We sell bench equipment from a catalogue to electronics labs, technical schools and small shops. Customers who now glue and paste boards by hand ask us for an automatic glue dispensing machine.

1. We expect to sell 300 a year.
2. It takes flat parts up to 300 x 300 mm and 80 mm high, and reaches every point of them. Repeat parts must go back to the same corner.
3. The tool carries 5 kg. It moves at 500 mm/s in plan and 300 mm/s up and down.
4. Dots repeat within 0.05 mm.
5. The drives last five years at 8 hours a day, 250 days a year.
6. It dispenses solder paste, UV adhesive and fast-drying glue, kept warm at up to 80 °C at the tool.
7. It takes 30 cc barrels (25.2 mm across) and 300 ml Euro cartridges (50 mm across, M15 x 1.5 spout). A barrel is changed without tools.
8. Paste of 200 Pa s reaches the tool from the cartridge at 0.5 ml a minute or more, with air at 6 bar.
9. The operator sets up the job on a live picture of the table, taken from above. Keyboard and mouse stow away in the machine.
10. Everything stands on a bench 1,200 mm wide and 1,000 mm deep, leads excluded, and is no higher than 1,300 mm. The bench carries 150 kg.
11. It runs on 220 V and draws 1,200 W at most.
12. One stop control halts all motion, keeps the tool from dropping and vents the air. Releasing it must not restart anything.
13. A technician can reach the electronics while the machine stays on its bench, with its leads connected.

# The design

**Keeping the part still**

The overhead picture decides the layout. A fixed bridge with a moving table would be stiffer, but a 300 mm part with 300 mm of travel sweeps 600 mm. It also moves under the camera and shakes fresh glue. I keep the table fixed and move a gantry over it: Y carries X, and X carries Z. Working travel is 350 x 350 x 100 mm, which leaves room for stops and fixtures.

The camera hangs on the frame, its lens 533 mm above the plate, between two LED bars. The head parks at the rear edge, where it still hides a strip of the plate.

The fixture plate is 340 x 350 mm, with M4 holes on a 25 mm grid. Two stop bars form the corner. At the bottom of its working stroke the nozzle is 3.47 mm above the plate, so the bars are 3.42 mm thick with sunk screws. A fault that lets it run 3 mm on to its buffer would bring it down on a bar. That stays open: buffer and bars must be laid out anew before release. At the top it is 103 mm up, enough for an 80 mm part. The head plate has spare rows of holes, to set the head higher.

**Screws, motors and a gantry pulled from one side**

For 0.05 mm I choose ball screws. At 500 mm/s a 5 mm lead needs 6,000 rpm, twice what the motors are rated for. A 10 mm lead needs 3,000 rpm, exactly their rated speed, so there is no speed margin.

I allow 3 kg for the head, 5 kg payload, 7 kg for carriage and cartridge, and 12 kg for the gantry. Rated thrust is torque x 2π x 0.9 / lead:

- Y, 400 W and 1.27 N m: 718 N for 27 kg, or 27 m/s² before the rotating inertia.
- X, 200 W and 0.64 N m: 362 N for 15 kg, or 24 m/s².
- Z, 100 W and 0.32 N m: 181 N against a weight of 8 x 9.81 = 78 N. A spring brake has to hold it without power.

X and Y share their 16 mm screw, bearings, brackets, nut housing, 15 mm rails and buffers. The screw is rated 10.8 kN. At a constant 718 N its life is (10,800/718)³ million turns, about 34,000 km. Running at 500 mm/s without a pause for 2,000 hours a year makes 3,600 km, so it lasts nine years.

I expect Y to stop from full speed in about 3.7 mm, which is 34 m/s². A 5 kg payload at the nozzle then pushes with 170 N, 199 mm below the middle of the Z blocks. With a 48 mm pitch the lower pair takes 170 x (199 + 24) / 48 = 790 N from the payload alone, or 395 N a block, against 3.72 kN.

A second Y motor would pull the beam evenly. But the right housing is where the cable chain and the rising leads go, and two motors must be kept square by control. I drive the left side only and make the joints stiff. Each riser has a tail 13 mm thick that reaches 80 mm inward under the beam, and four M6 screws spread over 106 mm hold each end, beside a dowel. I estimate up to 160 N m at these joints in a hard stop, still to be tested.

With the blocks 78 mm apart, that moment pushes a Y rail sideways with 160 / 0.078 = 2,050 N at each block. Held by their screws' grip alone, the rails could slip by about 0.2 mm at the nozzle. So each lies in a milled channel between solid edges 2.5 mm high, the driven rail against its outer edge. Once the idle rail is set parallel, steel-filled epoxy fills the 0.5 mm gaps that are left. Under a block about 39 x 2 mm of it bears the push, or 26 N/mm², and such a resin stands 50 or more. The rails are waxed first, so that a worn one still comes out.

**Glue close to the valve**

A bought piezo jet valve does the dispensing. Its barrel stands in an aluminium jacket with a 40 W heater. The jacket has about 0.3 kg, so 60 K takes 0.3 x 900 x 60 / 40, or 7 minutes without losses. A phenolic spacer keeps the heat out of the head plate. A swinging retainer holds the barrel down, and its cap locks by a quarter turn.

The 300 ml cartridge could stand in the frame. Its hose would then run through both chains. At 2.5 m and 4 mm bore it would pass only 0.45 ml a minute at 6 bar, below the target before any fitting is counted. So the cartridge rides on the carriage, with about 0.8 m of hose. That hose alone passes π r⁴ Δp / (8 μ L) = 1.4 ml a minute. The valve's narrow passages, down to the taper in the nozzle's tip, and the fittings resist like another 0.95 m, which leaves about 0.65. At 6 bar the piston end sees 0.6 x π/4 x 47² = 1,040 N, so the cartridge lies in a metal retainer with a screw cap.

**A frame for a 150 kg bench**

A solid steel base 25 mm thick, as large as the deck, weighs 80 kg. With a frame still needed for covers, camera and screen, the machine would pass 180 kg. I weld the frame mostly from 38.1 mm square tube with 1.6 mm walls, and let a 9.53 mm aluminium deck give the flat face. Welding pulls the frame out of true, so the deck lies on eight pads with laminated shims, peeled until it is flat.

The beam and the two Y supports are 6063 extrusions. At 300 beams and 600 supports a year a die should be worth having, and the hollow beam also carries the harness. Rail and screw seats are milled in one set-up, so they stay parallel. Motor brackets, risers, carriage plate and the head's aluminium pieces are milled from 6061. The cabinet's covers are sheet steel, mostly 1.21 mm, laser-cut, folded or rolled, and powder coated. Only the housings' shoulder corners need a press tool, at 1,200 a year.

**Leads, stop circuit and access**

The carriage's leads rise in the right housing, pass the Y chain, cross inside the beam and return through the X chain. The chains have 15 and 25 links, and clamps hold the leads at every chain end.

The stop button opens a safety relay. The drives brake at once, the Z brake closes and the air vents. After 0.2 s the relay removes the drives' torque and opens their contactor. A separate button resets it.

The electronics sit on a tray under the deck. It draws out 250 mm through a rear hatch with every lead on. The keyboard is taped to a front flap, whose hinge holds 3.6 N m against an estimated 3.

**Order of assembly**

The frame is welded, coated and put on its feet. Deck, Y supports, rails and Y screw follow, and the epoxy beside the rails hardens before the gantry goes on. The X axis is built into the beam on the bench, lowered onto the risers, squared and dowelled. Then come Z, head, camera, table and rear covers. The wired tray slides in, and the housings, controls and flap close the machine. The deck screws stay in reach, and each grease port has an access hole.

**Check against the brief**

1. Volume: not shown; the cost of dies and press tool over 300 machines has to be worked out.
2. Part size and reach: met, with 350 x 350 mm of travel and 103 mm under the raised nozzle. For a 300 mm part the stops go to the outermost holes: it then ends 300 - 138 = 162 mm past the middle, inside the travel's 175. The stops slide 10.5 mm in each 25 mm grid step. The nozzle at its lowest clears them by only 0.05 mm, so the lower limit must be set on each machine.
3. Payload and speed: met by calculation for normal moves, with no margin on the speed in plan; Z needs 1,800 rpm of its 3,000. The hard stop under 4 is the exception.
4. Repeatability: to be tested. The test must include a peak-torque stop with full payload at the far right. By calculation the Y rails stay put in their channels, but until that test is passed the camera must be calibrated again after such a stop. The channels cost more milling in the supports. That is the price of the one-sided drive.
5. Life: to be tested. The screws last by calculation, but their bearings, the guides and the cable chains must still be worked out.
6. Materials and 80 °C: to be tested, above all solder paste through the 0.1 mm nozzle. The hose is not heated.
7. Barrels and cartridges: met. A 26.5 mm bore takes the 25.2 mm barrel, which is freed by hand; a 50.5 mm bore and an M15 x 1.5 adapter take the cartridge. A change of glue wastes the 10 ml in the hose.
8. Feed: about 0.65 ml a minute by calculation, up to the nozzle's taper; to be tested. Through the taper as drawn, air alone would press 0.44, so what the valve's stroke adds must be worked out.
9. Picture and stowage: stowage met, with the 310 x 106 mm keyboard in a 418 x 154 mm recess and the mouse in its pocket; the camera's field is to be tested, and needs 350 x 6 / 533 = 3.9 mm of sensor each way. How to show the strip under the parked head has to be worked out. The open flap's handle clears the bench by only 1 mm, so the bench must be flat or the feet raised.
10. Size: met, at 1,057 mm wide with the two valve controllers beside the machine, 907 mm deep with the flap open and 1,180 mm high. Mass: met, at an estimated 114 kg.
11. Power: to be tested. Motors 700 W, 24 V supply 150 W, valve controllers 200 W, computer and screen 85 W make 1,135 W, but the motors and the supply are counted by their output. Their losses could use up the last 65 W, and accelerating motors briefly draw more. So the controller must plan its moves with rated torque at most, and with 500 W at most from the three motor shafts together; the model has no such setting yet. If drives and motors turn 75% of their input into work, they take 667 W. The 24 V supply takes 176 W at 85%, and with 285 W for the rest the machine draws 1,128 W. Both efficiencies are assumed and must be measured. All three axes at rated torque and full speed would give 400 + 200 + 60 = 660 W, so the cap costs such a move up to a quarter of its thrust. The stop isn't capped, and brakes with full torque.
12. Stop: met in the circuit for halt, venting and restart; stopping distances are to be tested. Holding the tool isn't shown: the brake must be specified for more than 78 x 0.01 / (2π) = 0.12 N m.
13. Access: missed in part. Drives, relays and terminal board come out with the tray, if the bench is free at the back. The computer and the 24 V supply stay just inside the hatchway. To bring them clear, the tray must draw out at least 410 mm, with longer leads that leave it at its inner end, and on telescopic slides, whose room in the hatchway has to be worked out. The mains filter and the air valve stand beside the hatchway, and need a way in too.

One weakness lies outside the list. The front opening, 540 x 395 mm, has no door or light curtain, and the gantry can push with 718 N and more. I chose it for quick loading. It needs a risk assessment before a school uses the machine, and every machine must get a clear door whose interlock opens the safety relay, at the price of a reset after each loading. At its front buffer the head stands 6.5 mm ahead of the housings, so the door can't lie flush between them. Its shape, its hinges beside the controls, and the interlock's switch and lead have to be worked out. The model that follows has neither this door, nor the changes under 13, nor the new layout of Z buffer and stop bars, and it can't be released until all are in.

design.py (build123d, millimetres) builds the pieces and their assembly, and ends with product, the parts list, where each made piece names the folder of its shop programs. Its other words: bodies: what moves as one, the first standing still; joins: how the copies of a body hold; joints: a tree, each at 0 in the pose drawn; holds_by: the pair that keeps a setting, or hand, or load; loose: taken away before the rest moves; stops: copies that meet at the end of a range; loops: pins that close a linkage; couples: gears, screws, belts and cables; cables: drawn only; order: each copy with the way it comes from, and how far; show: about six seconds of the product at work; beside: lies by the product; yearly: how many are made in a year; spec: the ratings, loads, sizes and flows of such a product; drives: what moves each axis; tools: tool points with their payload; unit: two parts of one bought reducer or screw. Part 1 of 6:

FILE: design.py
"""Bench dispensing robot with an overhead camera: Y gantry, X carriage and Z head on ball screws, with a heated jet valve."""

import math
from itertools import accumulate
from typing import NamedTuple

from build123d import *


SIDES = (-1, 1)
UP, DOWN, LEFT, RIGHT, FRONT, BACK = (0, 0, 1), (0, 0, -1), (-1, 0, 0), (1, 0, 0), (0, -1, 0), (0, 1, 0)
LOW = (Align.CENTER, Align.CENTER, Align.MIN)
CUT = Mode.SUBTRACT


def facing(origin, z, x=None):
    """A place whose z, and x if given, point these ways."""
    return Location(Plane(origin, x_dir=x or (BACK if z[0] else RIGHT), z_dir=z))


def row(pitch, count, middle=0):
    return [middle + pitch * (k - (count - 1) / 2) for k in range(count)]


def corners(a, b):
    return [(u, v) for u in row(a, 2) for v in row(b, 2)]


def span(size, middle=0):
    return (middle - size / 2, middle + size / 2)


# ---------------------------------------------------------------- stock
THIN, SHEET, THICK, HEAVY = 1.21, 1.52, 3.04, 4.76
BAR, PLATE, THICK_PLATE = 6.35, 9.53, 12.7
BEND_R, THICK_BEND_R = 1.6, 3.2
TUBE, SLIM_TUBE, TUBE_WALL, TUBE_R, VENT_D = 38.1, 25.4, 1.6, 3.5, 3.5
LEAD_IN, WASHER_T = 0.5, 0.5
EDGE_BREAK = 0.3  # on the cut edges of covers and plates that a hand meets
OILER_GRIP, PISTON_GRIP = 0.03, 0.1  # interference of the drive-in nipples, and of the barrel piston's lip

# ---------------------------------------------------------------- axes
X_TRAVEL, Y_TRAVEL, Z_TRAVEL = 350, 350, 100
TABLE_Y = -110  # middle of the work space, under the camera
NOZZLE_X, NOZZLE_Y, NOZZLE_Z = -14, 50, 338
X_RIGHT = X_TRAVEL / 2 - NOZZLE_X  # working travel that is left toward each motor
Y_BACK = TABLE_Y + Y_TRAVEL / 2 - NOZZLE_Y
Z_UP = 45
LEAD, EFFICIENCY = 10, 0.9  # all three ball screws

# ---------------------------------------------------------------- side housings and roof
WIDTH, DEPTH, HEIGHT, SILL_Z, OPENING = 780, 700, 910, 65, 540
BAND_W, SHOULDER_R, BEVEL_ANGLE, BEVEL_TUCK = 92, 55, 30, 0.5
SHOULDER_Y, SHOULDER_Z = DEPTH / 2 - SHOULDER_R, HEIGHT - SHOULDER_R
BAND_X = (OPENING + BAND_W) / 2
BEVEL_DROP = (WIDTH - OPENING) / 2 - BAND_W + BEVEL_TUCK
BEVEL_SETBACK = (BEND_R + THIN) * math.tan(math.radians(BEVEL_ANGLE / 2))
BEVEL_LEG = BEVEL_DROP / math.sin(math.radians(BEVEL_ANGLE)) - BEVEL_SETBACK
BEVEL_R = SHOULDER_R - THIN - 0.02
BEVEL_START = BEVEL_R - BEVEL_DROP / math.tan(math.radians(BEVEL_ANGLE)) - BEVEL_SETBACK
COVER_W, FASCIA_Z = OPENING - 1, 665

# ---------------------------------------------------------------- welded frame
FRAME_X, FRAME_Y = 291, 346
FRAME_IN = FRAME_X - TUBE / 2
END_Y = FRAME_Y - TUBE / 2
DECK_Z, DECK_W, DECK_FRONT, DECK_REAR = 270, 652, -318, 306
PAD_L, PAD_W, PAD_T, PAD_X = 63.5, 31.75, 9.525, 266  # the tapped pads are bolted to one flat jig plate while they are welded on
SHIM, SHIM_SLOT, SHIM_LAP = (35, 30, 0.5), 9, 8  # each is peeled to what the welds have left under the deck, and slides in from outside
PAD_Z = DECK_Z - PLATE - SHIM[2] - PAD_T
DECK_SCREW_X = 250  # inboard of the Y covers, so that every deck screw stays in reach
FLOOR_Z = SILL_Z + SHEET
LOW_Z, MID_Z, TOP_Z = FLOOR_Z + TUBE / 2, PAD_Z - TUBE / 2, 842
DECK_CROSS_Y = (-167, 7)
REAR_POST_X, FRONT_POST_X, FRONT_POST_Y = 261, FRAME_IN + SLIM_TUBE / 2, SLIM_TUBE / 2 - FRAME_Y
POST_Z = (MID_Z + TOP_Z) / 2
PAD_ROWS = (*DECK_CROSS_Y, -299, 260)
HOUSING_POSTS, HOUSING_POST_D = corners(2 * FRAME_X, 320), 15.875
FOOT_X, FOOT_ROWS, FOOT_D, FOOT_STUD, FOOT_TOP = 338, (-200, 315), 62, 12, 100
FOOT_PAD_T, FOOT_RIM, FOOT_CONE, FOOT_NECK = 8, 21, 36, 46  # heights over the bench
FEET = [(s * FOOT_X, y) for s in SIDES for y in FOOT_ROWS]
FOOT_BLOCK = (2 * (FOOT_X - FRAME_X) - TUBE, TUBE, 19.05)
PAN_LIP, PAN_LIP_L = 26, 480
SILL_TUBE_Z = SILL_Z - SLIM_TUBE / 2  # under the floor, so that the tray slides out over it
HARNESS_X, HARNESS_Y, HARNESS_W, LEAD_PITCH, HARNESS_ROWS, TIE_Z = 378, -286, 12, 5.5, 4, (345, 465, 565, 755)

# ---------------------------------------------------------------- front: panel, flap, cheeks, controls, monitor, beacon
APRON_W, APRON_Z, HINGE_BAR_H = 520, 44, 44.45  # the front panel's lower edge, backed by a bar, stops the open flap
RECESS_W, RECESS_H, RECESS_DEEP, RECESS_Z, RECESS_LAP, LEAD_HOLE = 418, 154, 33, 169, 3, 18
FLAP_W, FLAP_L, FLAP_T, FLAP_Z = 528, 194, 30, 71
HINGE_L, HINGE_LEAF, HINGE_T, HINGE_PIN, HINGE_OFFSET, HINGE_PITCH = 470, 16, 1.5, 3, 3, 70
HINGE_Y, HINGE_Z = DECK_FRONT - HINGE_OFFSET, FLAP_Z + HINGE_OFFSET
MAGNETS, MAGNET_D, MAGNET_H = [(s * 238, 244) for s in SIDES], 16, 5
MAGNET_WASHER = (3.2, 12, 2 * HINGE_OFFSET - MAGNET_H)
HANDLE_W, HANDLE_H, HANDLE_BAR, HANDLE_BASE, HANDLE_Y = 112, 40, 8, 4, -484  # with the flap open, the handle just clears the bench
KEYBOARD_W, KEYBOARD_L = 310, 106
POCKET, POCKET_DEEP, POCKET_X, POCKET_Y = (98, 40), 27, -18, -361  # takes the mouse on its side when the flap shuts; it lies behind the keyboard
GUIDE_Y, GUIDE_Z, GUIDE_L, GUIDE_W, GUIDE_T = -334, 135, 90, 16, 5
CHEEK_REAR, CHEEK_TOP = -265, TOP_Z - TUBE / 2 - 2
REAR_CHEEK_X, REAR_CHEEK_W, REAR_CHEEK_Z, KEYHOLE_X, KEYHOLE_Z = 241, 45, 298, 250, (314, 596, 800)
PANEL_X, PANEL_W, PANEL_WINDOW = 321, 56, 41
BUTTON_PANEL_Z, AIR_PANEL_Z, PANEL_EDGE = (344, 587), (451, 591), 6
BUTTON_Z, STOP_Z, SOCKET_Z, GAUGE_Z, REGULATOR_Z = (542, 501, 458, 372), 415, 599, 545, 476
BUTTON_HOLE, STOP_HOLE, GAUGE_HOLE, REGULATOR_HOLE, SOCKET_HOLE = 19.4, 22.5, 31.2, 20.4, (17, 10)  # with room for the coat
GAUGE_CASE = 30  # pressure switch of the 30 x 30 class: a 31 x 31 cut-out, and room for the coat
MONITOR_W, MONITOR_H, MONITOR_Z, MONITOR_DEEP = 540, 325, 832.5, 48
SCREEN_W, SCREEN_H, SCREEN_RISE = 510, 287, 2
VESA, VESA_Z = 100, 755  # VESA MIS-D 100
VIDEO_X, VIDEO_Z, VIDEO_WINDOW = 118, 775, (68, 36)  # way for the monitor's plugs
VIDEO_BAY, VIDEO_PLUGS, HDMI = (76, 44, 12), row(30, 2, VIDEO_X), (14, 4.5, 9)  # the monitor's socket bay; HDMI type A
EDGING_T = 1.5  # plastic edging where leads pass a cut edge
FLANGE_L, FLANGE_FOOT, FLANGE_LEG, CHEEK_PITCH = 520, 20, 25, 160  # an angle behind each band's front stiffens it at the controls, and is screwed to the post
POST_SLEEVE, POST_SLEEVE_HOLE = (5.3, 8, SLIM_TUBE), 8.2  # takes those screws' pull off the tube's walls
BEACON_Y, BEACON_PIVOT, BEACON_LENS, BEACON_H, BEACON_HOLE = -255, 58, 188, 270, 14

# ---------------------------------------------------------------- rear: wall, service door, window, fans, inlets
DOOR_Z, DOORWAY, DOOR_LAP, DOOR_FRAME_W = 540, (422, 530), 20, 19
WINDOW_W, WINDOW_H, WINDOW_CORNER, WINDOW_T = 350, 468, (26, 54), 3
DAYLIGHT_W, DAYLIGHT_H, DAYLIGHT_R = 316, 416, 30
WALL_Y = FRAME_Y + THIN
DOOR_STUD_Z, DOOR_LIFT, DOOR_HANDLE_Z = 755, 8, 786  # the door hangs on two studs when its screws are out
KEY_STUD_D, KEY_NECK, KEY_HEAD, KEY_PLAY = 7.1, 4, (6.8, 1.5), 0.4  # keyhole studs of door and tray
BAY_X, HATCH_Z, HATCHWAY, HATCH_LAP = 25, 139.5, (410, 145), (16, 7)  # the electrical bay's own hatch
FAN_X, SERVICE_X, INLET_Z, GLAND_Z, AIR_Z = row(260, 2, BAY_X), -233, 177, 107, 495
FAN, FAN_T, FAN_PITCH, FAN_BORE, FAN_GUARD_T = 80, 25, 71.5, 76, 6
INLET_MOUTH, INLET_PINS = ((-12, -21), (12, -21), (12, -10), (7, -5), (-7, -5), (-12, -10)), ((-7, -15), (0, -11), (7, -15))
INLET_HOLE, AIR_HOLE = (27.5, 47.5), 14  # IEC 60320 C14 with switch and fuse
GLAND, GLAND_HOLE, GLAND_WAY, GLAND_WAYS = 40, 40.4, 5, [(0, 0), *corners(14, 14)]  # M40 x 1.5

# ---------------------------------------------------------------- table
FIXTURE_W, FIXTURE_L, GRID, GRID_COUNT, GRID_THREAD, GRID_DEPTH = 340, 350, 25, 13, 4, 8
TABLE_Z = DECK_Z + PLATE
STOP_W, STOP_T, STOP_SLOT, BACK_STOP_L, SIDE_STOP_L = 24, 3.42, 15, 200, 224  # thin, with sunk screws, so that the nozzle heater passes over them
BACK_STOP_SLOTS, SIDE_STOP_SLOTS = 5 * GRID, 6 * GRID
DECK_BRACKET_W, DECK_BRACKET_H, DECK_BRACKET_FOOT = 40, 38, 20


# ---------------------------------------------------------------- guides and screw drives
class Guide(NamedTuple):
    """A profile rail and its blocks."""
    length: float
    wide: float
    high: float
    pitch: float
    holes: int
    thread: int
    sink: float
    top: float
    gap: float
    block_w: float
    block_l: float
    steel_l: float
    pattern: float
    deep: float


class Drive(NamedTuple):
    """A ball screw unit. z runs along the thread from the fixed bearings' shoulder, y away from the face that carries it."""
    d: float
    work: float
    overrun: float  # past each end of the working travel, to the buffer
    thread_l: float
    height: float  # of the axis over the mounting face
    top: float  # of the nut housing over the axis
    wide: float
    bolt: int
    nut_d: float
    nut_l: float
    flange_d: float
    flats: float
    nut_circle: float
    nut_bolts: tuple  # the housing's top holes: across, then along from the flange
    flag_w: float
    flag_bolts: tuple  # in the housing's underside: each across, and along from the flange
    bearing: tuple  # bore, outside, width
    journal_l: float
    lock_nut: tuple  # across flats, high
    end: tuple  # diameter, length
    coupling: tuple  # diameter, length
    wall_top: float
    base_t: float
    base_bolts: tuple  # across, then along
    cap_t: float
    cap_bolt: int
    cap_pattern: tuple
    buffer: tuple  # bore, outside, thick
    tail_l: float
    tail_bolts: tuple  # along the block
    motor_z: float
    motor_w: float
    motor_wall: float
    motor_flange: float
    spigot: float
    motor_circle: float
    shaft: tuple  # diameter, length
    sensors: tuple  # across, the end (1 at the motor), and the way that is left to the buffer when it trips

    @property
    def travel(self):
        """From buffer to buffer."""
        return self.work + 2 * self.overrun

    @property
    def housing_l(self):
        return self.nut_l - NUT_FLANGE

    @property
    def under(self):
        """The nut housing's underside, which carries the flag over the sensors."""
        return SENSOR[1] + FLAG_GAP + FLAG_T - self.height

    def sensor_z(self, end, left):
        """The middle of a sensor whose face the flag's edge reaches with that way left."""
        edge = self.cap_t + self.buffer[2] + (NUT_FLANGE if end > 0 else self.nut_l + self.travel)
        return edge + end * (left + SENSOR_FACE)

    @property
    def tail_top(self):
        """The slide passes over the tail block's screw heads."""
        return self.top - self.bolt - 1


RAIL_15 = Guide(length=520, wide=15, high=15, pitch=60, holes=9, thread=4, sink=5.3, top=28, gap=4.3, block_w=34, block_l=61.4, steel_l=39.4, pattern=26, deep=5)
RAIL_12 = Guide(length=200, wide=12, high=8, pitch=25, holes=8, thread=3, sink=4.5, top=13, gap=3, block_w=27, block_l=45.4, steel_l=32.4, pattern=20, deep=3.5)
LONG = Drive(d=16, work=X_TRAVEL, overrun=10, thread_l=472, height=31, top=24, wide=48, bolt=5, nut_d=28, nut_l=57, flange_d=48, flats=40, nut_circle=38, nut_bolts=(38, (21, 40)),
             flag_w=50, flag_bolts=((0, 8), (0, 39)), bearing=(12, 28, 8), journal_l=28, lock_nut=(17, 8), end=(10, 15), coupling=(29, 34), wall_top=20, base_t=9, base_bolts=(38, (-29, -57)),
             cap_t=5, cap_bolt=4, cap_pattern=(36, 28), buffer=(18, 28, 10), tail_l=30, tail_bolts=(6.5, 23.5),
             motor_z=-78, motor_w=60, motor_wall=15, motor_flange=8, spigot=50, motor_circle=70, shaft=(14, 30),
             sensors=((-17.5, 1, 8), (12, 1, 32), (-17.5, -1, 8)))  # limit, home two widths clear of it and two ranges clear of the screw guard, limit; X stops in 4.5 from full speed, Y in 3.7
SHORT = Drive(d=12, work=Z_TRAVEL, overrun=3, thread_l=172, height=24, top=16, wide=42, bolt=4, nut_d=24, nut_l=40, flange_d=40, flats=30, nut_circle=32, nut_bolts=(34, (7, 23)),
              flag_w=40, flag_bolts=((-15, 23), (15, 23)), bearing=(8, 22, 7), journal_l=23, lock_nut=(13, 6.5), end=(6, 11), coupling=(20, 26), wall_top=15, base_t=9, base_bolts=(30, (-26, -46)),
              cap_t=4, cap_bolt=3, cap_pattern=(31, 20), buffer=(14, 22, 8), tail_l=12, tail_bolts=(6,),
              motor_z=-62, motor_w=42, motor_wall=12, motor_flange=6, spigot=30, motor_circle=46, shaft=(8, 25),
              sensors=((0, 1, 2.5), (0, -1, 2.5)))  # limit and home in one, limit; Z stops in 1.7, and its buffer keeps the nozzle off the fixture plate
NUT_FLANGE, BEARING_SHOULDER, TAIL_LIP, CAP_LIP = 10, 4, 18, 2
CAP_GAP = 0.7  # the bearing pair stands proud of its seat even when it is 0.5 under width (ISO 492), so that the cap clamps the outer rings
FLAG_T, FLAG_GAP = 0.91, 0.8  # a steel flag, as long as nut and flange, trips the sensors
OILER, OILER_WAY, Z_OILER_OFF = 6, 10, 8  # a flush grease port in each nut housing, and the hole through which the gun's nozzle meets it
TAIL_BEARING, TAIL_JOURNAL, CIRCLIP = (10, 26, 8), 11, (9.6, 1.1)  # 6000, with a DIN 471 groove
SENSOR, SENSOR_FACE, SENSOR_LEAD, SENSOR_WAY = (12, 7, 27), 8, 9, 4.5  # wide, high, long; face and lead, either side of its middle; the hole for the lead
MOTOR_L = {"Y": 99, "X": 80, "Z": 110}
MOTOR_TORQUE = {"Y": 1.27, "X": 0.64, "Z": 0.32}
MOTOR_TURN = {"Y": 0, "X": 180, "Z": -90}  # turns the sockets to the free side
MOTOR_SOCKETS, SOCKET_H = {"motor": 34, "encoder": 12}, 12  # from the motor's rear end
SPEED = {"Y": 500, "X": 500, "Z": 300}

# ---------------------------------------------------------------- head, carriage and gantry, from the nozzle backward
HEAD_W, HEAD_H, HEAD_Z, HEAD_Y = 115, 208, 467, NOZZLE_Y + 29
HEAD_COLUMNS, HEAD_ROWS, HEAD_PIN_Z = row(74, 2), row(21, 5, 452), 420
VALVE_W, VALVE_FRONT, VALVE_TOP, FLUID_Z, FLUID_TOP = 34, -12, 483, 361, 380
BARREL_Y, BARREL_D, BARREL_BORE, BARREL_EARS = -36, 25.2, 22.6, (45, 28, 2)  # the trade's 30 cc barrel, Nordson EFD pattern
HEATER_W, HEATER_L, HEATER_H, HEATER_BORE, CARTRIDGE, CARTRIDGE_AT = 37, 44, 106, 26.5, (6.5, 50), (12, 16)
CAP_Z, CAP_H, CAP_D, CAP_ELBOW = 498, 15, 27, (30, 24)  # the elbow's mouth: to the right, and over the barrel
RETAINER_Z, RETAINER_W, RETAINER_TAIL, RETAINER_ARM = 474, 13, 10, (516.5, 527)  # its pivot, and the arm over the cap
PIVOT, PIVOT_HEAD, PIVOT_THREAD, PIVOT_PLAY = (5, 10), (8, 4), (4, 5), 0.2  # shoulder screw: diameter and length of each step
PRESSER, PRESSER_STEM = (8, 4), 3.4  # rubber under the arm, squeezed 0.5 on the cap
LATCH_Z, LATCH_PIVOT, BAIL_PIVOT, BAIL_END, BAIL_D = 419, (-10.5, 7), (-3, 4), -46, 3  # along the latch and out from the jacket; shut, the bail pulls inside the lever's pivot
CHANNEL_Z, COCK_X, COCK_Y, COCK_TOP, COCK_THREAD, COCK_BORE = -12, 28, -14, 17, 6, 3  # the fluid body's passage, and the feed cock on it
HOSE, BARB_L, BARB_GRIP, FEED_NUT = (6, 4), 7, 0.3, (8.5, 10)  # the reservoir's throw-away hose, outside and bore; at each end a nut squeezes it on a barb
PLUG_FOOT, PLUG_LEAN, PLUG_L, VALVE_EARTH = (2, 6), 17, 82, (4, 18)
AIR_COCK_X, AIR_COCK_Z, AIR_COCK_L = 43, 605, 34
LUER_D = 4.3  # ISO 80369-7, without its 6% taper
SLIDE_W, SLIDE_Z, SLIDE_T, LUG_H, LUG_W, LUG_Z = 100, (440, 585), 9, 6.5, 12, (444, 499)
SLIDE_BACK = HEAD_Y + PLATE + LUG_H + SLIDE_T
Z_FACE, Z_SCREW_Y = SLIDE_BACK + RAIL_12.top, SLIDE_BACK + SHORT.top
Z_BASE_W, Z_FLOOR_T, Z_SHOULDER, Z_RAIL_GAUGE, Z_RAIL_Z, Z_BLOCKS = 101.6, 8, 601, 71, 532, row(48, 2, 537)
Z_BASE_Z = (423, Z_SHOULDER - SHORT.motor_z)
Z_BACK = Z_SCREW_Y + SHORT.height + Z_FLOOR_T
Z_COVER_Y, Z_COVER_TOP = HEAD_Y + PLATE + 2, 779
Z_WAY_Y, Z_WAY_Z, Z_WAY_D = Z_BACK - Z_FLOOR_T - 1.5, 532, 7.5  # way for the Z sensors' leads: they lie on the channel's floor, under the flag's screws
Z_WAY_POINT = 0.3 * Z_WAY_D  # its drill's point runs out in that floor
CARRIAGE_W, CARRIAGE_Z, CARRIAGE_T, CARRIAGE_PAD, CARRIAGE_PAD_Z = 124, (462, 592), 9, (46, 10, 11), (467.5, 586.5)
CARRIAGE_BACK = Z_BACK + CARRIAGE_PAD[1] + CARRIAGE_T
BEAM_FACE, X_SCREW_Y = CARRIAGE_BACK + RAIL_15.top, CARRIAGE_BACK + LONG.top
BEAM_L, BEAM_DEEP, BEAM_Z, BEAM_TOP, BEAM_FOOT = 584, 50, 523, 593, (16, 10)
X_RAIL_GAUGE, X_BLOCKS = 84, row(84, 2, NOZZLE_X)
BEAM_COVER_Z, COVER_POST_L, COVER_POSTS = (475, 579), 40, [(x, BEAM_Z + z) for x, z in corners(570, X_RAIL_GAUGE)]
SKIRT_H = 13
BEAM_TAG, BEAM_TAG_X, BEAM_TAG_Z = (27, 10), -254.5, 587.5
SUPPORT_X, SUPPORT_W, SUPPORT_H, SUPPORT_FOOT, SUPPORT_Y = 266, 34, 137, (24, 11), (-316, 280)
SUPPORT_DOWELS, DOWEL_SLOT = 390, 12  # their distance, and the length of the rear one's slot
WEB, TAPPED_WEB, RAIL_SHOULDER, SEAT_STOCK = 4, 8, 2.5, 0.5  # walls of the extrusions
SCREW_SEAT_W, SCREW_SEAT_H = 52, 1  # a raised strip carries each long screw unit; it is milled in one set-up with the rail seats
BEAM_HOLLOW = ((TAPPED_WEB, BEAM_DEEP - WEB), (-57, -35))  # the harness crosses in it
RAIL_FLOAT = 0.5  # the driven Y rail leans on its outer shoulder, and the idle one is set parallel to it; then steel-filled epoxy fills the gaps beside both
Y_RAIL_X, Y_RAIL_Y, Y_SCREW_Z, Y_SHOULDER, X_SHOULDER = 285, 20, 370, 168, 225
SCREW_GUARD_W, SCREW_GUARD_Y, SCREW_GUARD_Z, FINGER_GAP = 75, (-320, 231), (342, 397, 409.5), 25  # skirt, top and lip; ISO 13854 finger gap
Y_COVER_TOP = 423
RISER_X, RISER_Y, RISER_T, RISER_FRONT, Y_BLOCK_PITCH = 251, NOZZLE_Y + 129, 25, -70, 78
RISER_WAIST, RISER_WING, RISER_R = 21, 24, 9  # where the wing begins, its rear edge, and the inside corners
RISER_TAIL, RISER_TAIL_Y = 80, BEAM_FACE - RAIL_SHOULDER  # the tail reaches inward under the beam, behind the skirt's lip: its length and its front edge
BEAM_DOWEL_X, BEAM_BOLT_PITCH = 272, 26
BEAM_BOLT_X = row(BEAM_BOLT_PITCH, 2, BEAM_DOWEL_X - RISER_TAIL) + row(BEAM_BOLT_PITCH, 2, BEAM_DOWEL_X)  # a pair on the tail, and a pair beside the dowel
RISER_Z = DECK_Z + SUPPORT_H + RAIL_15.top
BEAM_LOW = RISER_Z + RISER_T
Y_SCREW_X = SUPPORT_X + SUPPORT_W + SCREW_SEAT_H + LONG.height
ARM_X = Y_SCREW_X + LONG.top

# ---------------------------------------------------------------- cable chains
CHAIN_PITCH, CHAIN_W, CHAIN_H, CHAIN_BAR, CHAIN_BEND, CHAIN_TAB = 28, 48, 22, 2, 5, 20
CHAIN_SIDE, CHAIN_PIN, CHAIN_END_T, CHAIN_PLAY = 4, 8, 6, 0.3
CHAIN_R, CHAIN_AXIS = CHAIN_PITCH / 2 / math.sin(math.pi / 2 / CHAIN_BEND), CHAIN_H / 2 + CHAIN_PLAY
CHAIN_RUNS, CHAIN_SENSE = {"Y": (2, 8), "X": (14, 6)}, {"Y": -1, "X": 1}  # links in the lower and the upper run; 1 where the bend lies toward the motor
X_CHAIN_X, X_CHAIN_Y = -253, BEAM_FACE + BEAM_DEEP / 2
Y_CHAIN_X, Y_CHAIN_Y = 330, 8
CHAIN_RISE = 2 * (CHAIN_R + CHAIN_AXIS) + CHAIN_END_T  # from the fixed end's seat to the moving end's
Y_CHAIN_Z, SHELF_Z = RISER_Z - CHAIN_RISE, BEAM_TOP + CHAIN_RISE + THICK
LANES = [(u, v) for v in row(7, 2) for u in row(7.2, 5)]  # ten leads in two layers: across the chain, and toward the inside of its bend
CLAMP, CLAMP_X, CLAMP_SCREWS, CLAMP_WAY = (10, 50, 14.6), -33, 43, 6  # strain relief on each end bracket's tail


def link_slope(a, k, travel):
    """Degrees by which link k has turned up into the bend, when its axis has moved that far."""
    into = k - CHAIN_RUNS[a][0] - CHAIN_SENSE[a] * travel / (2 * CHAIN_PITCH)
    rear, front = (min(max(t, 0), CHAIN_BEND) ** 2 / 2 + CHAIN_BEND * max(t - CHAIN_BEND, 0) for t in (into, into + 1))
    return (front - rear) * 180 / CHAIN_BEND


def link_bends(a, travel=0):
    """The angle at each link's pivot, from the fixed end on."""
    return [link_slope(a, k, travel) - link_slope(a, k - 1, travel) for k in range(sum(CHAIN_RUNS[a]) + CHAIN_BEND)]


# ---------------------------------------------------------------- camera, lamps, reservoir and electrics
CAMERA_W, CAMERA_H, CAMERA_Z, LENS_L = 29, 42, 851, 38
BRIDGE_Y = TABLE_Y + CAMERA_W / 2 + HEAVY + TUBE / 2
LAMP_L, LAMP_W, LAMP_H, LAMP_TAB = 400, 22, 11, 2
RESERVOIR_D, RESERVOIR_L, RESERVOIR_OUT, RESERVOIR_FEET, RESERVOIR_FOOT_T = 56, 220, 34, (70, 86), 4
GLUE_CARTRIDGE, SPOUT, RESERVOIR_THREAD, RESERVOIR_CAP_T = (50, 47), (15, 16), 14, 12  # 300 ml Euro cartridge: outside and bore; its M15 x 1.5 spout
SPOUT_PITCH, SPOUT_THREAD, SPOUT_SEAL, SEAL_ROOM = 1.5, 11, (5, 14, 2), 1.6  # the adapter screws on the spout, and squeezes a flat seal on its end
ADAPTER_FLATS, ADAPTER_END, UNION, UNION_NUT = 19, 6, (10, 1, 7), (12, 16)  # the hose union's thread, pitch and length; its nut, across flats and long
CAP_PLUG, CAP_RING, CAP_GROOVE, CAP_PORT = (46.7, 11), (42, 3), (-7.5, -3.5), (6, 6, 14)  # plug and O-ring in the cartridge's mouth; the air fitting's thread, depth and height
SHUT_OFF, SHUT_OFF_Y, SHUT_OFF_Z, SHUT_OFF_SCREWS, SHUT_OFF_AXIS, PUSH_IN = (18, 18, 48), 121, 752, 30, 11, 10  # the reservoir's own hand valve, on the Z cover
SHELF_W, SHELF_REAR, SHELF_FOOT_Z = 100, 268, 615
TRAY_W, TRAY_L, TRAY_Y, TRAY_DRAW = 400, 420, 125, 250  # it draws out this far through the hatch with every lead on
RUNNER_W, TRAY_STUD_H = 15.875, 7  # the studs' shoulders lie below the runners' tops
TRAY_Z = FLOOR_Z + BAR + THICK
RUNNER_X, TRAY_STUDS = row(TRAY_W - 20, 2, BAY_X), [(x, TRAY_Y - TRAY_L / 2 + 10) for x in row(TRAY_W - 70, 2, BAY_X)]  # it slides on the runners, under the studs, and is screwed down at the rear
TRAY_KEEPERS = [(x, TRAY_Y - TRAY_L / 2 + TRAY_DRAW + 35) for x in row(TRAY_W + KEY_NECK + 2 * KEY_PLAY, 2, BAY_X)]  # two more studs lap its edges, so that it can't tip when it is drawn out
SERVO, COMPUTER, SUPPLY, FILTER, SOLENOID, EAR_T = (40, 150, 125), (180, 150, 55), (159, 97, 30), (45, 60, 30), (60, 20, 30), 2
SERVO_PLUGS, SERVO_PLUG_X, SERVO_PLUG_L = dict(zip(("mains", "stop", "command", "motor", "encoder"), row(20, 5, 58))), -8, 18
BOARD_W, BOARD_L, BOARD_T, BOARD_HOLE, BOARD_POST_L = 170, 100, 1.6, 3.2, 10
BOARD_HOLES = [(x, y) for x in row(80, 3) for y in row(90, 2)]
BOARD_INPUTS = ("Y1", "Y2", "Y3", "X1", "X2", "X3", "Z1", "Z2", "pressure", "button 1", "button 2", "button 3")
BOARD_OUTPUTS = ("left fan", "right fan", "lamp 1", "lamp 2", "beacon", "brake", "air valve", "trigger", "safety relay")
BOARD_PORTS = {**dict(zip(BOARD_INPUTS, ((x, -34) for x in row(12, 12, -6)))), **dict(zip(BOARD_OUTPUTS, ((x, 34) for x in row(15, 9, 12)))), "supply": (-70, 32), "motion card": (-22, 8)}
DIN_L, DIN_W, DIN_H, DIN_T = 210, 35, 7.5, 1  # EN 60715 top-hat rail
DIN_UNITS = {"Breaker": (-75, 36, 70), "Terminal row": (-22, 56, 42), "Contactor": (35, 45, 76), "Safety relay": (76, 22.5, 84)}  # along the rail, wide, high
EARTH_STUD, TAG_T = (4, 10), 0.8
HEAT_BOX, VALVE_BOX, BEZEL_T = (95, 170, 139), (118, 150, 140), 8

# ---------------------------------------------------------------- where the pieces stand
FLOOR_AT = Pos(0, 0, SILL_Z)
SIDE_RAIL_AT = [Pos(s * FRAME_X, 0, z) for z in (LOW_Z, MID_Z, TOP_Z) for s in SIDES]
CROSS_AT = [Pos(0, FOOT_ROWS[0], LOW_Z), *(Pos(0, y, MID_Z) for y in DECK_CROSS_Y)]
REAR_CROSS_AT = [Pos(0, END_Y, z) for z in (MID_Z, TOP_Z)]
BROW_AT, BRIDGE_AT = Pos(0, -END_Y, TOP_Z), Pos(0, BRIDGE_Y, TOP_Z)
LEG_AT = [Pos(x, y, (LOW_Z + MID_Z) / 2) for x, y in corners(2 * FRAME_X, 2 * END_Y)]
FRONT_POST_AT = [facing((s * FRONT_POST_X, FRONT_POST_Y, POST_Z), UP, (s, 0, 0)) for s in SIDES]
REAR_POST_AT = [Pos(s * REAR_POST_X, END_Y, POST_Z) for s in SIDES]
PAD_AT = [facing((s * PAD_X, y, PAD_Z), UP, (s, 0, 0)) for y in PAD_ROWS for s in SIDES]
SHIM_AT = [at * Pos(DECK_SCREW_X - PAD_X, 0, PAD_T) for at in PAD_AT]
RUNNER_AT = [Pos(x, TRAY_Y, FLOOR_Z) for x in RUNNER_X]
HOUSING_POST_AT = [Pos(x, y, TOP_Z + TUBE / 2) for x, y in HOUSING_POSTS]
FRONT_PANEL_AT = facing((0, DECK_FRONT + SHEET, RECESS_Z), FRONT)
SILL_TUBE_AT = Pos(0, FRAME_Y - SLIM_TUBE / 2, SILL_TUBE_Z)
HINGE_BAR_AT = facing((0, DECK_FRONT + SHEET + BAR / 2, APRON_Z + HINGE_BAR_H / 2), FRONT)
HARNESS_AT = facing((HARNESS_X, HARNESS_Y, POST_Z), FRONT)
FLANGE_AT = [facing((s * (FRONT_POST_X + SLIM_TUBE / 2 + THIN), THIN - DEPTH / 2, POST_Z), BACK, (s, 0, 0)) for s in SIDES]
LEAD_GROMMET_AT = Pos(60, DECK_FRONT + 19, RECESS_Z - RECESS_H / 2 - RECESS_LAP + THIN)
RECESS_AT = FRONT_PANEL_AT * Pos(0, 0, -RECESS_DEEP)
MONITOR_PLATE_AT = facing((0, HEAVY - FRAME_Y, VESA_Z), FRONT)
BAND_AT = {s: Pos(s * BAND_X, 0, SILL_Z) for s in SIDES}
SIDE_PANEL_AT = [facing((s * WIDTH / 2, 0, SHOULDER_Z), (-s, 0, 0), (0, -s, 0)) for s in SIDES]
CORNER_AT = [at * Pos(e * SHOULDER_Y, 0, 0) * Rot(0, 0, 45 - 45 * e) for at in SIDE_PANEL_AT for e in SIDES]
FRONT_CHEEK_AT = [facing((s * (FRAME_IN - THIN / 2) - THIN / 2, DECK_FRONT, DECK_Z), RIGHT) for s in SIDES]
REAR_CHEEK_AT = {s: Pos(s * REAR_CHEEK_X, FRAME_Y - TUBE, REAR_CHEEK_Z) for s in SIDES}
GUIDE_AT = [facing((s * (FRAME_IN - THIN), GUIDE_Y, GUIDE_Z), (-s, 0, 0), UP) for s in SIDES]
ROOF_AT = Pos(0, 0, SHOULDER_Z)
WALL_AT = facing((0, WALL_Y, DOOR_Z), FRONT)
DOOR_AT = WALL_AT * Pos(0, 0, -THIN)
DOOR_STUD_AT, DOOR_HANDLE_AT = [facing((x, FRAME_Y, DOOR_STUD_Z), BACK) for x in row(DOORWAY[0] + DOOR_LAP, 2)], facing((0, WALL_Y + THIN, DOOR_HANDLE_Z), FRONT)
HATCH_AT = facing((BAY_X, WALL_Y + THIN, HATCH_Z), FRONT)
FAN_AT = [facing((x, WALL_Y, HATCH_Z), FRONT) for x in FAN_X]
FAN_GUARD_AT = [facing((x, WALL_Y + THIN, HATCH_Z), BACK) for x in FAN_X]
INLET_AT, GLAND_AT = (facing((SERVICE_X, WALL_Y, z), BACK, LEFT) for z in (INLET_Z, GLAND_Z))
AIR_FILTER_AT = facing((-BAND_X, DEPTH / 2, AIR_Z), BACK, LEFT)
FLAP_AT = Pos(0, DECK_FRONT - FLAP_L / 2, FLAP_Z - FLAP_T)
FLAP_SKIN_AT = FLAP_AT * Pos(0, 0, FLAP_T - THIN)
POCKET_AT = Pos(POCKET_X, POCKET_Y, FLAP_Z - THIN - POCKET_DEEP)
HINGE_AT, HANDLE_AT = Pos(0, HINGE_Y, HINGE_Z), Pos(0, HANDLE_Y, FLAP_Z - FLAP_T)
MAGNET_AT = [facing((x, DECK_FRONT - MAGNET_WASHER[2], z), FRONT) for x, z in MAGNETS]
KEYBOARD_AT, MOUSE_AT = Pos(-51, -437, FLAP_Z), Pos(176, -450, FLAP_Z) * Rot(0, 0, -25)
BUTTON_PANEL_AT = facing((PANEL_X, -DEPTH / 2, sum(BUTTON_PANEL_Z) / 2), FRONT)
AIR_PANEL_AT = facing((-PANEL_X, -DEPTH / 2, sum(AIR_PANEL_Z) / 2), FRONT)
PANEL_Y = -DEPTH / 2 - SHEET
BUTTON_AT = [facing((PANEL_X, PANEL_Y, z), FRONT) for z in BUTTON_Z]
STOP_AT, SOCKET_AT = facing((PANEL_X, PANEL_Y, STOP_Z), FRONT), facing((PANEL_X, -DEPTH / 2, SOCKET_Z), FRONT)
GAUGE_AT, REGULATOR_AT = (facing((-PANEL_X, PANEL_Y, z), FRONT) for z in (GAUGE_Z, REGULATOR_Z))
MONITOR_AT, BEACON_AT = facing((0, -WALL_Y, MONITOR_Z), FRONT), Pos(BAND_X, BEACON_Y, HEIGHT)
VIDEO_AT = facing((VIDEO_X, -WALL_Y, VIDEO_Z), BACK)
VIDEO_PLUG_AT, MONITOR_INLET_AT = (facing((x, -WALL_Y - VIDEO_BAY[2], VIDEO_Z), BACK, LEFT) * shift for x, shift in zip(VIDEO_PLUGS, (Pos(), Pos(0, 13, -3))))
DECK_AT, FIXTURE_AT = Pos(0, (DECK_FRONT + DECK_REAR) / 2, DECK_Z - PLATE), Pos(0, TABLE_Y, DECK_Z)
BACK_STOP_AT, SIDE_STOP_AT = Pos(GRID / 2, TABLE_Y + 4 * GRID, TABLE_Z), facing((5 * GRID, TABLE_Y, TABLE_Z), UP, BACK)
WORK_AT, DECK_BRACKET_AT = Pos(-37, -145, TABLE_Z), Pos(171, DECK_REAR - 2, DECK_Z)
SUPPORT_AT = {s: Pos(s * SUPPORT_X, sum(SUPPORT_Y) / 2, DECK_Z) for s in SIDES}
Y_COVER_AT = [facing((s * (SUPPORT_X - THIN / 2) - THIN / 2, DECK_AT.position.Y, DECK_Z), RIGHT) for s in SIDES]
RISER_AT = {s: Pos(s * Y_RAIL_X, RISER_Y, RISER_Z) for s in SIDES}
ARM_AT = facing((-ARM_X - PLATE, RISER_Y, RISER_Z), RIGHT)
BEAM_AT, SKIRT_AT = Pos(0, BEAM_FACE, BEAM_Z), Pos(0, BEAM_FACE, BEAM_LOW)
BEAM_COVER_AT = facing((0, BEAM_FACE - COVER_POST_L, sum(BEAM_COVER_Z) / 2), FRONT)
BEAM_TAG_AT = facing((BEAM_TAG_X, BEAM_FACE, BEAM_TAG_Z), FRONT)
BEAM_MOUTH_AT = [BEAM_AT * facing((s * BEAM_L / 2, *(sum(limits) / 2 for limits in BEAM_HOLLOW)), (s, 0, 0)) for s in SIDES]
CARRIAGE_AT = facing((NOZZLE_X, CARRIAGE_BACK, sum(CARRIAGE_Z) / 2), FRONT)
Z_BASE_AT = facing((NOZZLE_X, Z_BACK, sum(Z_BASE_Z) / 2), FRONT)
Z_COVER_AT = facing((NOZZLE_X, Z_COVER_Y, Z_BASE_Z[0]), BACK, LEFT)
SLIDE_AT = facing((NOZZLE_X, SLIDE_BACK, sum(SLIDE_Z) / 2), FRONT)
HEAD_AT = facing((NOZZLE_X, HEAD_Y + PLATE, HEAD_Z), FRONT)
SPACER_AT = facing((NOZZLE_X, HEAD_Y, (FLUID_TOP + VALVE_TOP) / 2), FRONT)
VALVE_AT, HEATER_AT = Pos(NOZZLE_X, NOZZLE_Y, FLUID_TOP), Pos(NOZZLE_X, NOZZLE_Y + BARREL_Y, FLUID_TOP)
BARREL_CAP_AT = HEATER_AT * Pos(0, 0, CAP_Z - FLUID_TOP)
PIVOT_AT = facing((NOZZLE_X - HEATER_W / 2, NOZZLE_Y + BARREL_Y, RETAINER_Z), LEFT, FRONT)
RETAINER_AT = facing(PIVOT_AT.position + (0, THICK_PLATE / 2, 0), FRONT)
PRESSER_AT = HEATER_AT * Pos(0, 0, RETAINER_ARM[0] - FLUID_TOP)
VALVE_PLUG_AT = VALVE_AT * Pos(*PLUG_FOOT, VALVE_TOP - FLUID_TOP) * Rot(0, PLUG_LEAN, 0)
FEED_COCK_AT, AIR_COCK_AT = VALVE_AT * Pos(COCK_X, COCK_Y, 0), Pos(NOZZLE_X + AIR_COCK_X, HEAD_Y - 12, AIR_COCK_Z)
LATCH_AT = facing((NOZZLE_X - HEATER_W / 2, NOZZLE_Y + BARREL_Y, LATCH_Z), LEFT, FRONT)
CHAIN_AT = {"Y": facing((Y_CHAIN_X, Y_CHAIN_Y, Y_CHAIN_Z), UP, FRONT), "X": Pos(X_CHAIN_X, X_CHAIN_Y, BEAM_TOP)}
CHAIN_END_AT = {a: CHAIN_AT[a] * Pos((lower - upper) * CHAIN_PITCH, 0, CHAIN_RISE) * Rot(180, 0, 0) for a, (lower, upper) in CHAIN_RUNS.items()}
LINK_AT = {a: list(accumulate(link_bends(a)[1:], lambda link, bend: link * Pos(CHAIN_PITCH, 0, 0) * Rot(0, -bend, 0), initial=at * Pos(0, 0, CHAIN_AXIS))) for a, at in CHAIN_AT.items()}
CLAMP_AT = {f"{a} {end}": at[a] * Pos(CLAMP_X, 0, base + CHAIN_AXIS - CLAMP[2] / 2) for a in CHAIN_AT for end, at, base in (("anchor", CHAIN_AT, 0), ("end", CHAIN_END_AT, CHAIN_END_T))}
CLAMP_AT["head"] = facing((NOZZLE_X + Z_BASE_W / 2 + THIN, 138, 733), RIGHT)  # on the Z cover, ahead of the leads' free loop
CHAIN_TRAY_AT, CHAIN_BRACKET_AT = Pos(SUPPORT_X + SUPPORT_W, -110, Y_CHAIN_Z), Pos(NOZZLE_X, Z_BACK, SHELF_Z)
CAMERA_AT, CAMERA_PLATE_AT = Pos(0, TABLE_Y, CAMERA_Z), facing((0, BRIDGE_Y - TUBE / 2, TOP_Z), FRONT)
LAMP_AT = [at * Pos(0, 0, -TUBE / 2) for at in (BROW_AT, BRIDGE_AT)]
RESERVOIR_AT = facing((NOZZLE_X, X_CHAIN_Y, SHELF_Z + RESERVOIR_OUT), LEFT, FRONT)  # it rides on the carriage, behind the Z cover and the monitor
RESERVOIR_CAP_AT = RESERVOIR_AT * Pos(0, 0, RESERVOIR_L / 2)
CAP_FITTING_AT, ADAPTER_AT = RESERVOIR_CAP_AT * Pos(0, 0, RESERVOIR_CAP_T), RESERVOIR_AT * facing((0, 0, -RESERVOIR_L / 2 - SPOUT[1]), DOWN)
BARB_AT = [ADAPTER_AT * Pos(0, 0, ADAPTER_END + UNION[2]), FEED_COCK_AT * Pos(0, 0, COCK_TOP - FEED_NUT[1])]  # where the glue hose begins and ends
SHUT_OFF_AT = facing((NOZZLE_X - Z_BASE_W / 2 - THIN, SHUT_OFF_Y, SHUT_OFF_Z), LEFT, FRONT)
SHUT_OFF_IN, SHUT_OFF_OUT = (SHUT_OFF_AT * facing((0, e * SHUT_OFF[2] / 2, SHUT_OFF_AXIS), (0, e, 0)) for e in SIDES)
TRAY_AT = Pos(BAY_X, TRAY_Y, TRAY_Z - THICK)
SERVO_AT = dict(zip("YXZ", (Pos(x, 180, TRAY_Z) for x in row(56, 3, 126))))  # plugs and displays face the hatch
COMPUTER_AT, SUPPLY_AT = Pos(100, 12, TRAY_Z), Pos(-90, 15, TRAY_Z)
FILTER_AT, SOLENOID_AT = Pos(-215, 215, FLOOR_Z), facing((-215, 70, FLOOR_Z), UP, FRONT)
BOARD_AT, DIN_AT = facing((-20, 205, TRAY_Z + BOARD_POST_L), UP, FRONT), facing((-128, 200, TRAY_Z), UP, FRONT)  # the breaker is next to the hatch
DIN_UNIT_AT = {name: DIN_AT * Pos(x, 0, DIN_H) for name, (x, _, _) in DIN_UNITS.items()}
EARTH_AT = Pos(-195, 300, FLOOR_Z + WASHER_T)
HEAD_EARTH_AT = facing((NOZZLE_X + 13, HEAD_Y - WASHER_T, 564), FRONT) * Rot(0, 0, 78)  # bonds the valve to the head plate
BOND_AT = [facing((235, -230, SHOULDER_Z + WALL_Y - SHOULDER_Y), DOWN, LEFT), facing((SERVICE_X - 24, WALL_Y, (INLET_Z + GLAND_Z) / 2), FRONT, LEFT)]  # earth studs of roof and rear wall
BRANCH_AT = [SHUT_OFF_IN, GAUGE_AT * facing((0, -7, -26), DOWN)]
Z_BUSH_AT = facing((NOZZLE_X + Z_BASE_W / 2 - 10, Z_WAY_Y, Z_WAY_Z), RIGHT)
HEAT_BOX_AT, VALVE_BOX_AT = facing((-617, -28, HEAT_BOX[2] / 2), FRONT), facing((-495, -46, VALVE_BOX[2] / 2), FRONT)

DRIVE, GUIDE = {"Y": LONG, "X": LONG, "Z": SHORT}, {"Y": RAIL_15, "X": RAIL_15, "Z": RAIL_12}
DRIVE_AT = {"Y": facing((-Y_SCREW_X, Y_SHOULDER, Y_SCREW_Z), FRONT, UP),
            "X": facing((X_SHOULDER, X_SCREW_Y, BEAM_Z), LEFT, DOWN),
            "Z": facing((NOZZLE_X, Z_SCREW_Y, Z_SHOULDER), DOWN, RIGHT)}
TO_MOTOR = {a: left + DRIVE[a].overrun for a, left in zip("YXZ", (Y_BACK, X_RIGHT, Z_UP))}
NUT_AT = {a: DRIVE_AT[a] * Pos(0, 0, u.cap_t + u.buffer[2] + TO_MOTOR[a] + NUT_FLANGE) for a, u in DRIVE.items()}
TAIL_AT = {a: DRIVE_AT[a] * Pos(0, 0, u.cap_t + 2 * u.buffer[2] + u.nut_l + u.travel) for a, u in DRIVE.items()}
MOTOR_AT = {a: DRIVE_AT[a] * Pos(0, 0, u.motor_z) * Rot(0, 0, MOTOR_TURN[a]) for a, u in DRIVE.items()}
BEARING_AT = {a: [DRIVE_AT[a] * Pos(0, 0, -k * u.bearing[2]) for k in (2, 1)] for a, u in DRIVE.items()}
BUFFER_AT = {a: [DRIVE_AT[a] * Pos(0, 0, u.cap_t), TAIL_AT[a] * Pos(0, 0, -u.buffer[2])] for a, u in DRIVE.items()}
COUPLING_AT = {a: DRIVE_AT[a] * Pos(0, 0, -u.journal_l - 1) for a, u in DRIVE.items()}
TAIL_BEARING_AT = [DRIVE_AT[a] * Pos(0, 0, LONG.thread_l) for a in "YX"]
SENSOR_AT = {a: [DRIVE_AT[a] * Pos(x, -u.height, u.sensor_z(end, left)) * Rot(0, 90 - 90 * end, 0) for x, end, left in u.sensors] for a, u in DRIVE.items()}
SENSOR_BUSH_AT = {a: [at * facing((0, 0, SENSOR_LEAD), FRONT) for at in SENSOR_AT[a]] for a in "YX"}
OILER_AT = {a: NUT_AT[a] * facing((0, LONG.under, LONG.housing_l / 2), FRONT) for a in "YX"} | {"Z": NUT_AT["Z"] * facing((-SHORT.wide / 2, -Z_OILER_OFF, SHORT.housing_l / 2), LEFT)}
GREASE_AT = {"Y": Pos(0, -200, 0) * OILER_AT["Y"], "X": OILER_AT["X"], "Z": Pos(0, 0, 16) * OILER_AT["Z"]}  # where each axis parks its port: for the Y cover, the service door and the Z cover's left side
RAIL_AT = {"Y": [facing((s * Y_RAIL_X, Y_RAIL_Y, DECK_Z + SUPPORT_H), UP, BACK) for s in SIDES],
           "X": [facing((0, BEAM_FACE, z), FRONT) for z in row(X_RAIL_GAUGE, 2, BEAM_Z)],
           "Z": [facing((x, Z_FACE, Z_RAIL_Z), FRONT, UP) for x in row(Z_RAIL_GAUGE, 2, NOZZLE_X)]}
BLOCKS = {"Y": row(Y_BLOCK_PITCH, 2, RISER_Y - Y_RAIL_Y), "X": X_BLOCKS, "Z": [z - Z_RAIL_Z for z in Z_BLOCKS]}
BLOCK_AT = {a: [at * Pos(x, 0, 0) for at in RAIL_AT[a] for x in BLOCKS[a]] for a in "YXZ"}

# ---------------------------------------------------------------- fastenings: each pattern places its screws and drills the pieces on both sides
# The screws of the axes and the head go in with threadlocker.
CAP, BUTTON, SUNK, SET, DOWEL, POST = "Cap screw", "Button screw", "Countersunk screw", "Set screw", "Dowel", "Hexagon standoff"
CLINCH, RIVET, NYLOC, HEX = "Clinch nut", "Rivet nut", "Nylon-insert nut", "Nut"
PITCH = {3: 0.5, 4: 0.7, 5: 0.8, 6: 1, 12: 1.75}
CLEARANCE, COUNTERBORE = {3: 3.4, 4: 4.5, 5: 5.5, 6: 6.6}, {3: 6.2, 4: 7.8, 5: 9.5, 6: 11}
CAP_HEAD, KEY, SUNK_HEAD = {3: 5.5, 4: 7, 5: 8.5, 6: 10}, {3: 2.5, 4: 3, 5: 4, 6: 5}, 2.24
SMALL_KEY = {3: 2, 4: 2.5, 5: 3, 6: 4}
CLINCH_NUT, HEX_NUT = {3: (4.2, 6.3, 1.5), 4: (5.4, 7.9, 2)}, {3: (5.5, 2.4), 4: (7, 3.2), 12: (18, 6)}
RIVET_NUT = {4: (6.1, 7, 10), 5: (7.1, 8, 11)}  # hole, head, length as set
RIVET_NECK, DOWEL_PLAY = 3.5, 0.1


class Fastening(NamedTuple):
    kind: str
    d: int
    length: float
    grip: float  # from the head's seat to where the thread, or the nut, begins
    places: list
    sink: float = 0  # depth of the counterbore
    nut: str = ""
    toothed: bool = False  # a washer under the head bites through the coat, and earths the cover

    @property
    def piece(self):
        return f"{self.kind} {'' if self.kind == DOWEL else 'M'}{self.d}x{self.length}"


def on(frames, points, z=0):
    """Places at the points of each frame's xy plane, z above it."""
    return [at * Pos(x, y, z) for at in (frames if isinstance(frames, list) else [frames]) for x, y in points]


def toward(way, points, at=Pos()):
    """Places whose heads face that way."""
    return [at * facing(p, way) for p in points]


def along_x(pitch, count=2, y=0):
    return [(x, y) for x in row(pitch, count)]


def along_y(pitch, count=2, x=0):
    return [(x, y) for y in row(pitch, count)]


def on_cheeks(pitch):
    """Two places on each front cheek, over its post."""
    return [facing((s * (FRAME_IN - THIN), FRONT_POST_Y, z), (-s, 0, 0)) for s in SIDES for z in row(pitch, 2, POST_Z)]


def on_circle(d):
    return corners(d / math.sqrt(2), d / math.sqrt(2))


SUPPORT_BOLT_X, BEAM_BOLT_Y = SUPPORT_X + SUPPORT_W + 13, BEAM_FACE + BEAM_DEEP + BEAM_FOOT[0] / 2
WALL_SCREWS = [(x, z) for z in (SILL_TUBE_Z, MID_Z) for x in row(400, 2)] + [(s * REAR_POST_X, z) for s in SIDES for z in (515, 775)]
FIX = {
    "deck": Fastening(SUNK, 6, 16, PLATE + SHIM[2], toward(UP, [(s * DECK_SCREW_X, y, DECK_Z) for y in PAD_ROWS for s in SIDES])),
    "supports": Fastening(CAP, 6, 20, SUPPORT_FOOT[1], toward(UP, [(s * SUPPORT_BOLT_X, y, DECK_Z + SUPPORT_FOOT[1]) for s in SIDES for y in row(130, 5, sum(SUPPORT_Y) / 2)])),
    "support dowels": Fastening(DOWEL, 8, 20, SUPPORT_FOOT[1], toward(UP, [(s * SUPPORT_BOLT_X, y, DECK_Z + SUPPORT_FOOT[1]) for s in SIDES for y in row(SUPPORT_DOWELS, 2, sum(SUPPORT_Y) / 2)])),
    "fixture": Fastening(SUNK, 5, 16, PLATE, on(FIXTURE_AT, [(x, y) for x in row(FIXTURE_W - 16, 2) for y in row(FIXTURE_L / 2 - 10, 3)], PLATE)),
    "fixture dowels": Fastening(DOWEL, 8, 18, PLATE, on(FIXTURE_AT, along_y(FIXTURE_L - 24), PLATE)),
    "stops": Fastening(SUNK, 4, 10, STOP_T, on(BACK_STOP_AT, along_x(BACK_STOP_SLOTS), STOP_T) + on(SIDE_STOP_AT, along_x(SIDE_STOP_SLOTS), STOP_T)),
    "deck bracket": Fastening(BUTTON, 4, 10, SHEET, on(DECK_BRACKET_AT, along_x(24, y=-13), SHEET)),
    "Y covers": Fastening(BUTTON, 3, 5, THIN, [facing((s * (SUPPORT_X - THIN), y, z), (-s, 0, 0)) for s in SIDES for y in row(260, 3, DECK_AT.position.Y) for z in (290, 393)]),
    "screw guard": Fastening(BUTTON, 3, 5, THIN, toward(LEFT, [(-SUPPORT_X - SUPPORT_W - THIN, y, SCREW_GUARD_Z[2] - 5) for y in row(120, 5, -70)])),
    "chain tray": Fastening(BUTTON, 4, 6, SHEET, toward(RIGHT, [(SHEET, y, -15) for y in row(130, 3)], CHAIN_TRAY_AT)),
    "Y chain": Fastening(BUTTON, 4, 6, CHAIN_BAR + SHEET, on(CHAIN_AT["Y"], along_y(24, x=-CHAIN_TAB), CHAIN_BAR), nut=CLINCH),
    "Y chain end": Fastening(CAP, 4, 30, RISER_T, toward(DOWN, [(-16, y, -RISER_T) for y in row(24, 2)], CHAIN_END_AT["Y"])),
    "arm": Fastening(CAP, 6, 20, PLATE, toward(LEFT, [(-ARM_X - PLATE, y, RISER_Z + RISER_T / 2) for y in row(36, 3, RISER_Y - 22)])),
    "beam": Fastening(CAP, 6, 25, BEAM_FOOT[1], toward(UP, [(s * x, BEAM_BOLT_Y, BEAM_LOW + BEAM_FOOT[1]) for s in SIDES for x in BEAM_BOLT_X])),
    "beam dowels": Fastening(DOWEL, 8, 18, BEAM_FOOT[1], toward(UP, [(s * BEAM_DOWEL_X, BEAM_BOLT_Y, BEAM_LOW + BEAM_FOOT[1]) for s in SIDES])),
    "skirt": Fastening(BUTTON, 4, 6, THIN, toward(DOWN, [(x, 18, -THIN) for x in row(150, 3)], SKIRT_AT)),
    "cover posts": Fastening(POST, 4, 8, 0, toward(FRONT, [(x, BEAM_FACE, z) for x, z in COVER_POSTS])),
    "beam cover": Fastening(BUTTON, 4, 10, THICK, toward(FRONT, [(x, BEAM_FACE - COVER_POST_L - THICK, z) for x, z in COVER_POSTS])),
    "beam tag": Fastening(BUTTON, 3, 5, THIN, on(BEAM_TAG_AT, along_x(11), THIN)),
    "beam blanks": Fastening(SUNK, 3, 6, 0, toward(FRONT, [(x, BEAM_FACE - RAIL_SHOULDER, 466.5) for x in row(400, 2)] + [(227, BEAM_FACE, 585)])),  # they close spare tapped holes
    "X chain": Fastening(BUTTON, 4, 8, CHAIN_BAR, on(CHAIN_AT["X"], along_y(24, x=-CHAIN_TAB), CHAIN_BAR)),
    "X chain end": Fastening(BUTTON, 4, 8, THICK, toward(DOWN, [(-16, y, -THICK) for y in row(24, 2)], CHAIN_END_AT["X"])),
    **{f"{name} clamp": Fastening(CAP, 3, 18 if "anchor" in name else 20, CLAMP[2], on(at, along_y(CLAMP_SCREWS), CLAMP[2])) for name, at in CLAMP_AT.items() if name != "head"},
    "head clamp": Fastening(CAP, 3, 18, CLAMP[2] + THIN, on(CLAMP_AT["head"], along_y(CLAMP_SCREWS), CLAMP[2]), nut=CLINCH),
    "Z base": Fastening(SUNK, 5, 20, Z_FLOOR_T, toward(FRONT, [(x, Z_BACK - Z_FLOOR_T, z) for x in row(28, 2, NOZZLE_X) for z in CARRIAGE_PAD_Z])),
    "Z base dowels": Fastening(DOWEL, 6, 16, Z_FLOOR_T, toward(FRONT, [(NOZZLE_X, Z_BACK - Z_FLOOR_T, z) for z in CARRIAGE_PAD_Z])),
    "Z cover": Fastening(BUTTON, 3, 6, THIN, [facing((NOZZLE_X + s * (Z_BASE_W / 2 + THIN), Z_BACK - 12, z), (s, 0, 0)) for s in SIDES for z in (445, 640)]),
    "chain bracket": Fastening(BUTTON, 4, 12, THICK, toward(BACK, [(x, Z_BACK + THICK, z) for x in row(64, 2, NOZZLE_X) for z in (627, 653)])),
    "head plate": Fastening(SUNK, 6, 20, PLATE, toward(FRONT, [(NOZZLE_X + x, HEAD_Y, z) for x in HEAD_COLUMNS for z in HEAD_ROWS[2::2]])),
    "valve": Fastening(SUNK, 4, 25, PLATE + BAR, toward(BACK, [(NOZZLE_X + x, HEAD_Y + PLATE, SPACER_AT.position.Z + z) for x, z in corners(20, 70)])),
    "jacket dowels": Fastening(DOWEL, 4, 30, 22, on(HEATER_AT, [(12, -16), (-12, 16)], 22)),
    "cartridge": Fastening(SET, 3, 3, -0.3, toward(RIGHT, [(CARTRIDGE_AT[0] + CARTRIDGE[0] / 2 + 2.97, CARTRIDGE_AT[1], HEATER_H - CARTRIDGE[1] / 2)], HEATER_AT)),
    "retainer stop": Fastening(DOWEL, 3, 10, 5, on(PIVOT_AT, [(-(THICK_PLATE + 3) / 2, (THICK_PLATE + 3) / 2)], 5)),  # the leg meets it upright, the tail when swung down
    "latch": Fastening(BUTTON, 3, 6, 1.5, on(LATCH_AT, along_y(38), 1.5)),
    "head earth": Fastening(BUTTON, 4, 8, TAG_T + WASHER_T, on(HEAD_EARTH_AT, [(0, 0)], TAG_T)),
    "tray": Fastening(BUTTON, 4, 8, THICK, toward(UP, [(x, TRAY_Y + TRAY_L / 2 - 10, TRAY_Z) for x in RUNNER_X])),
    "servos": Fastening(BUTTON, 4, 8, EAR_T + THICK, on(list(SERVO_AT.values()), along_y(SERVO[1] + 14, x=10), EAR_T), nut=CLINCH),
    "computer": Fastening(BUTTON, 4, 8, EAR_T + THICK, on(COMPUTER_AT, corners(COMPUTER[0] + 14, 100), EAR_T), nut=CLINCH),
    "filter": Fastening(BUTTON, 4, 6, EAR_T + SHEET, on(FILTER_AT, along_y(FILTER[1] + 14), EAR_T), nut=CLINCH),
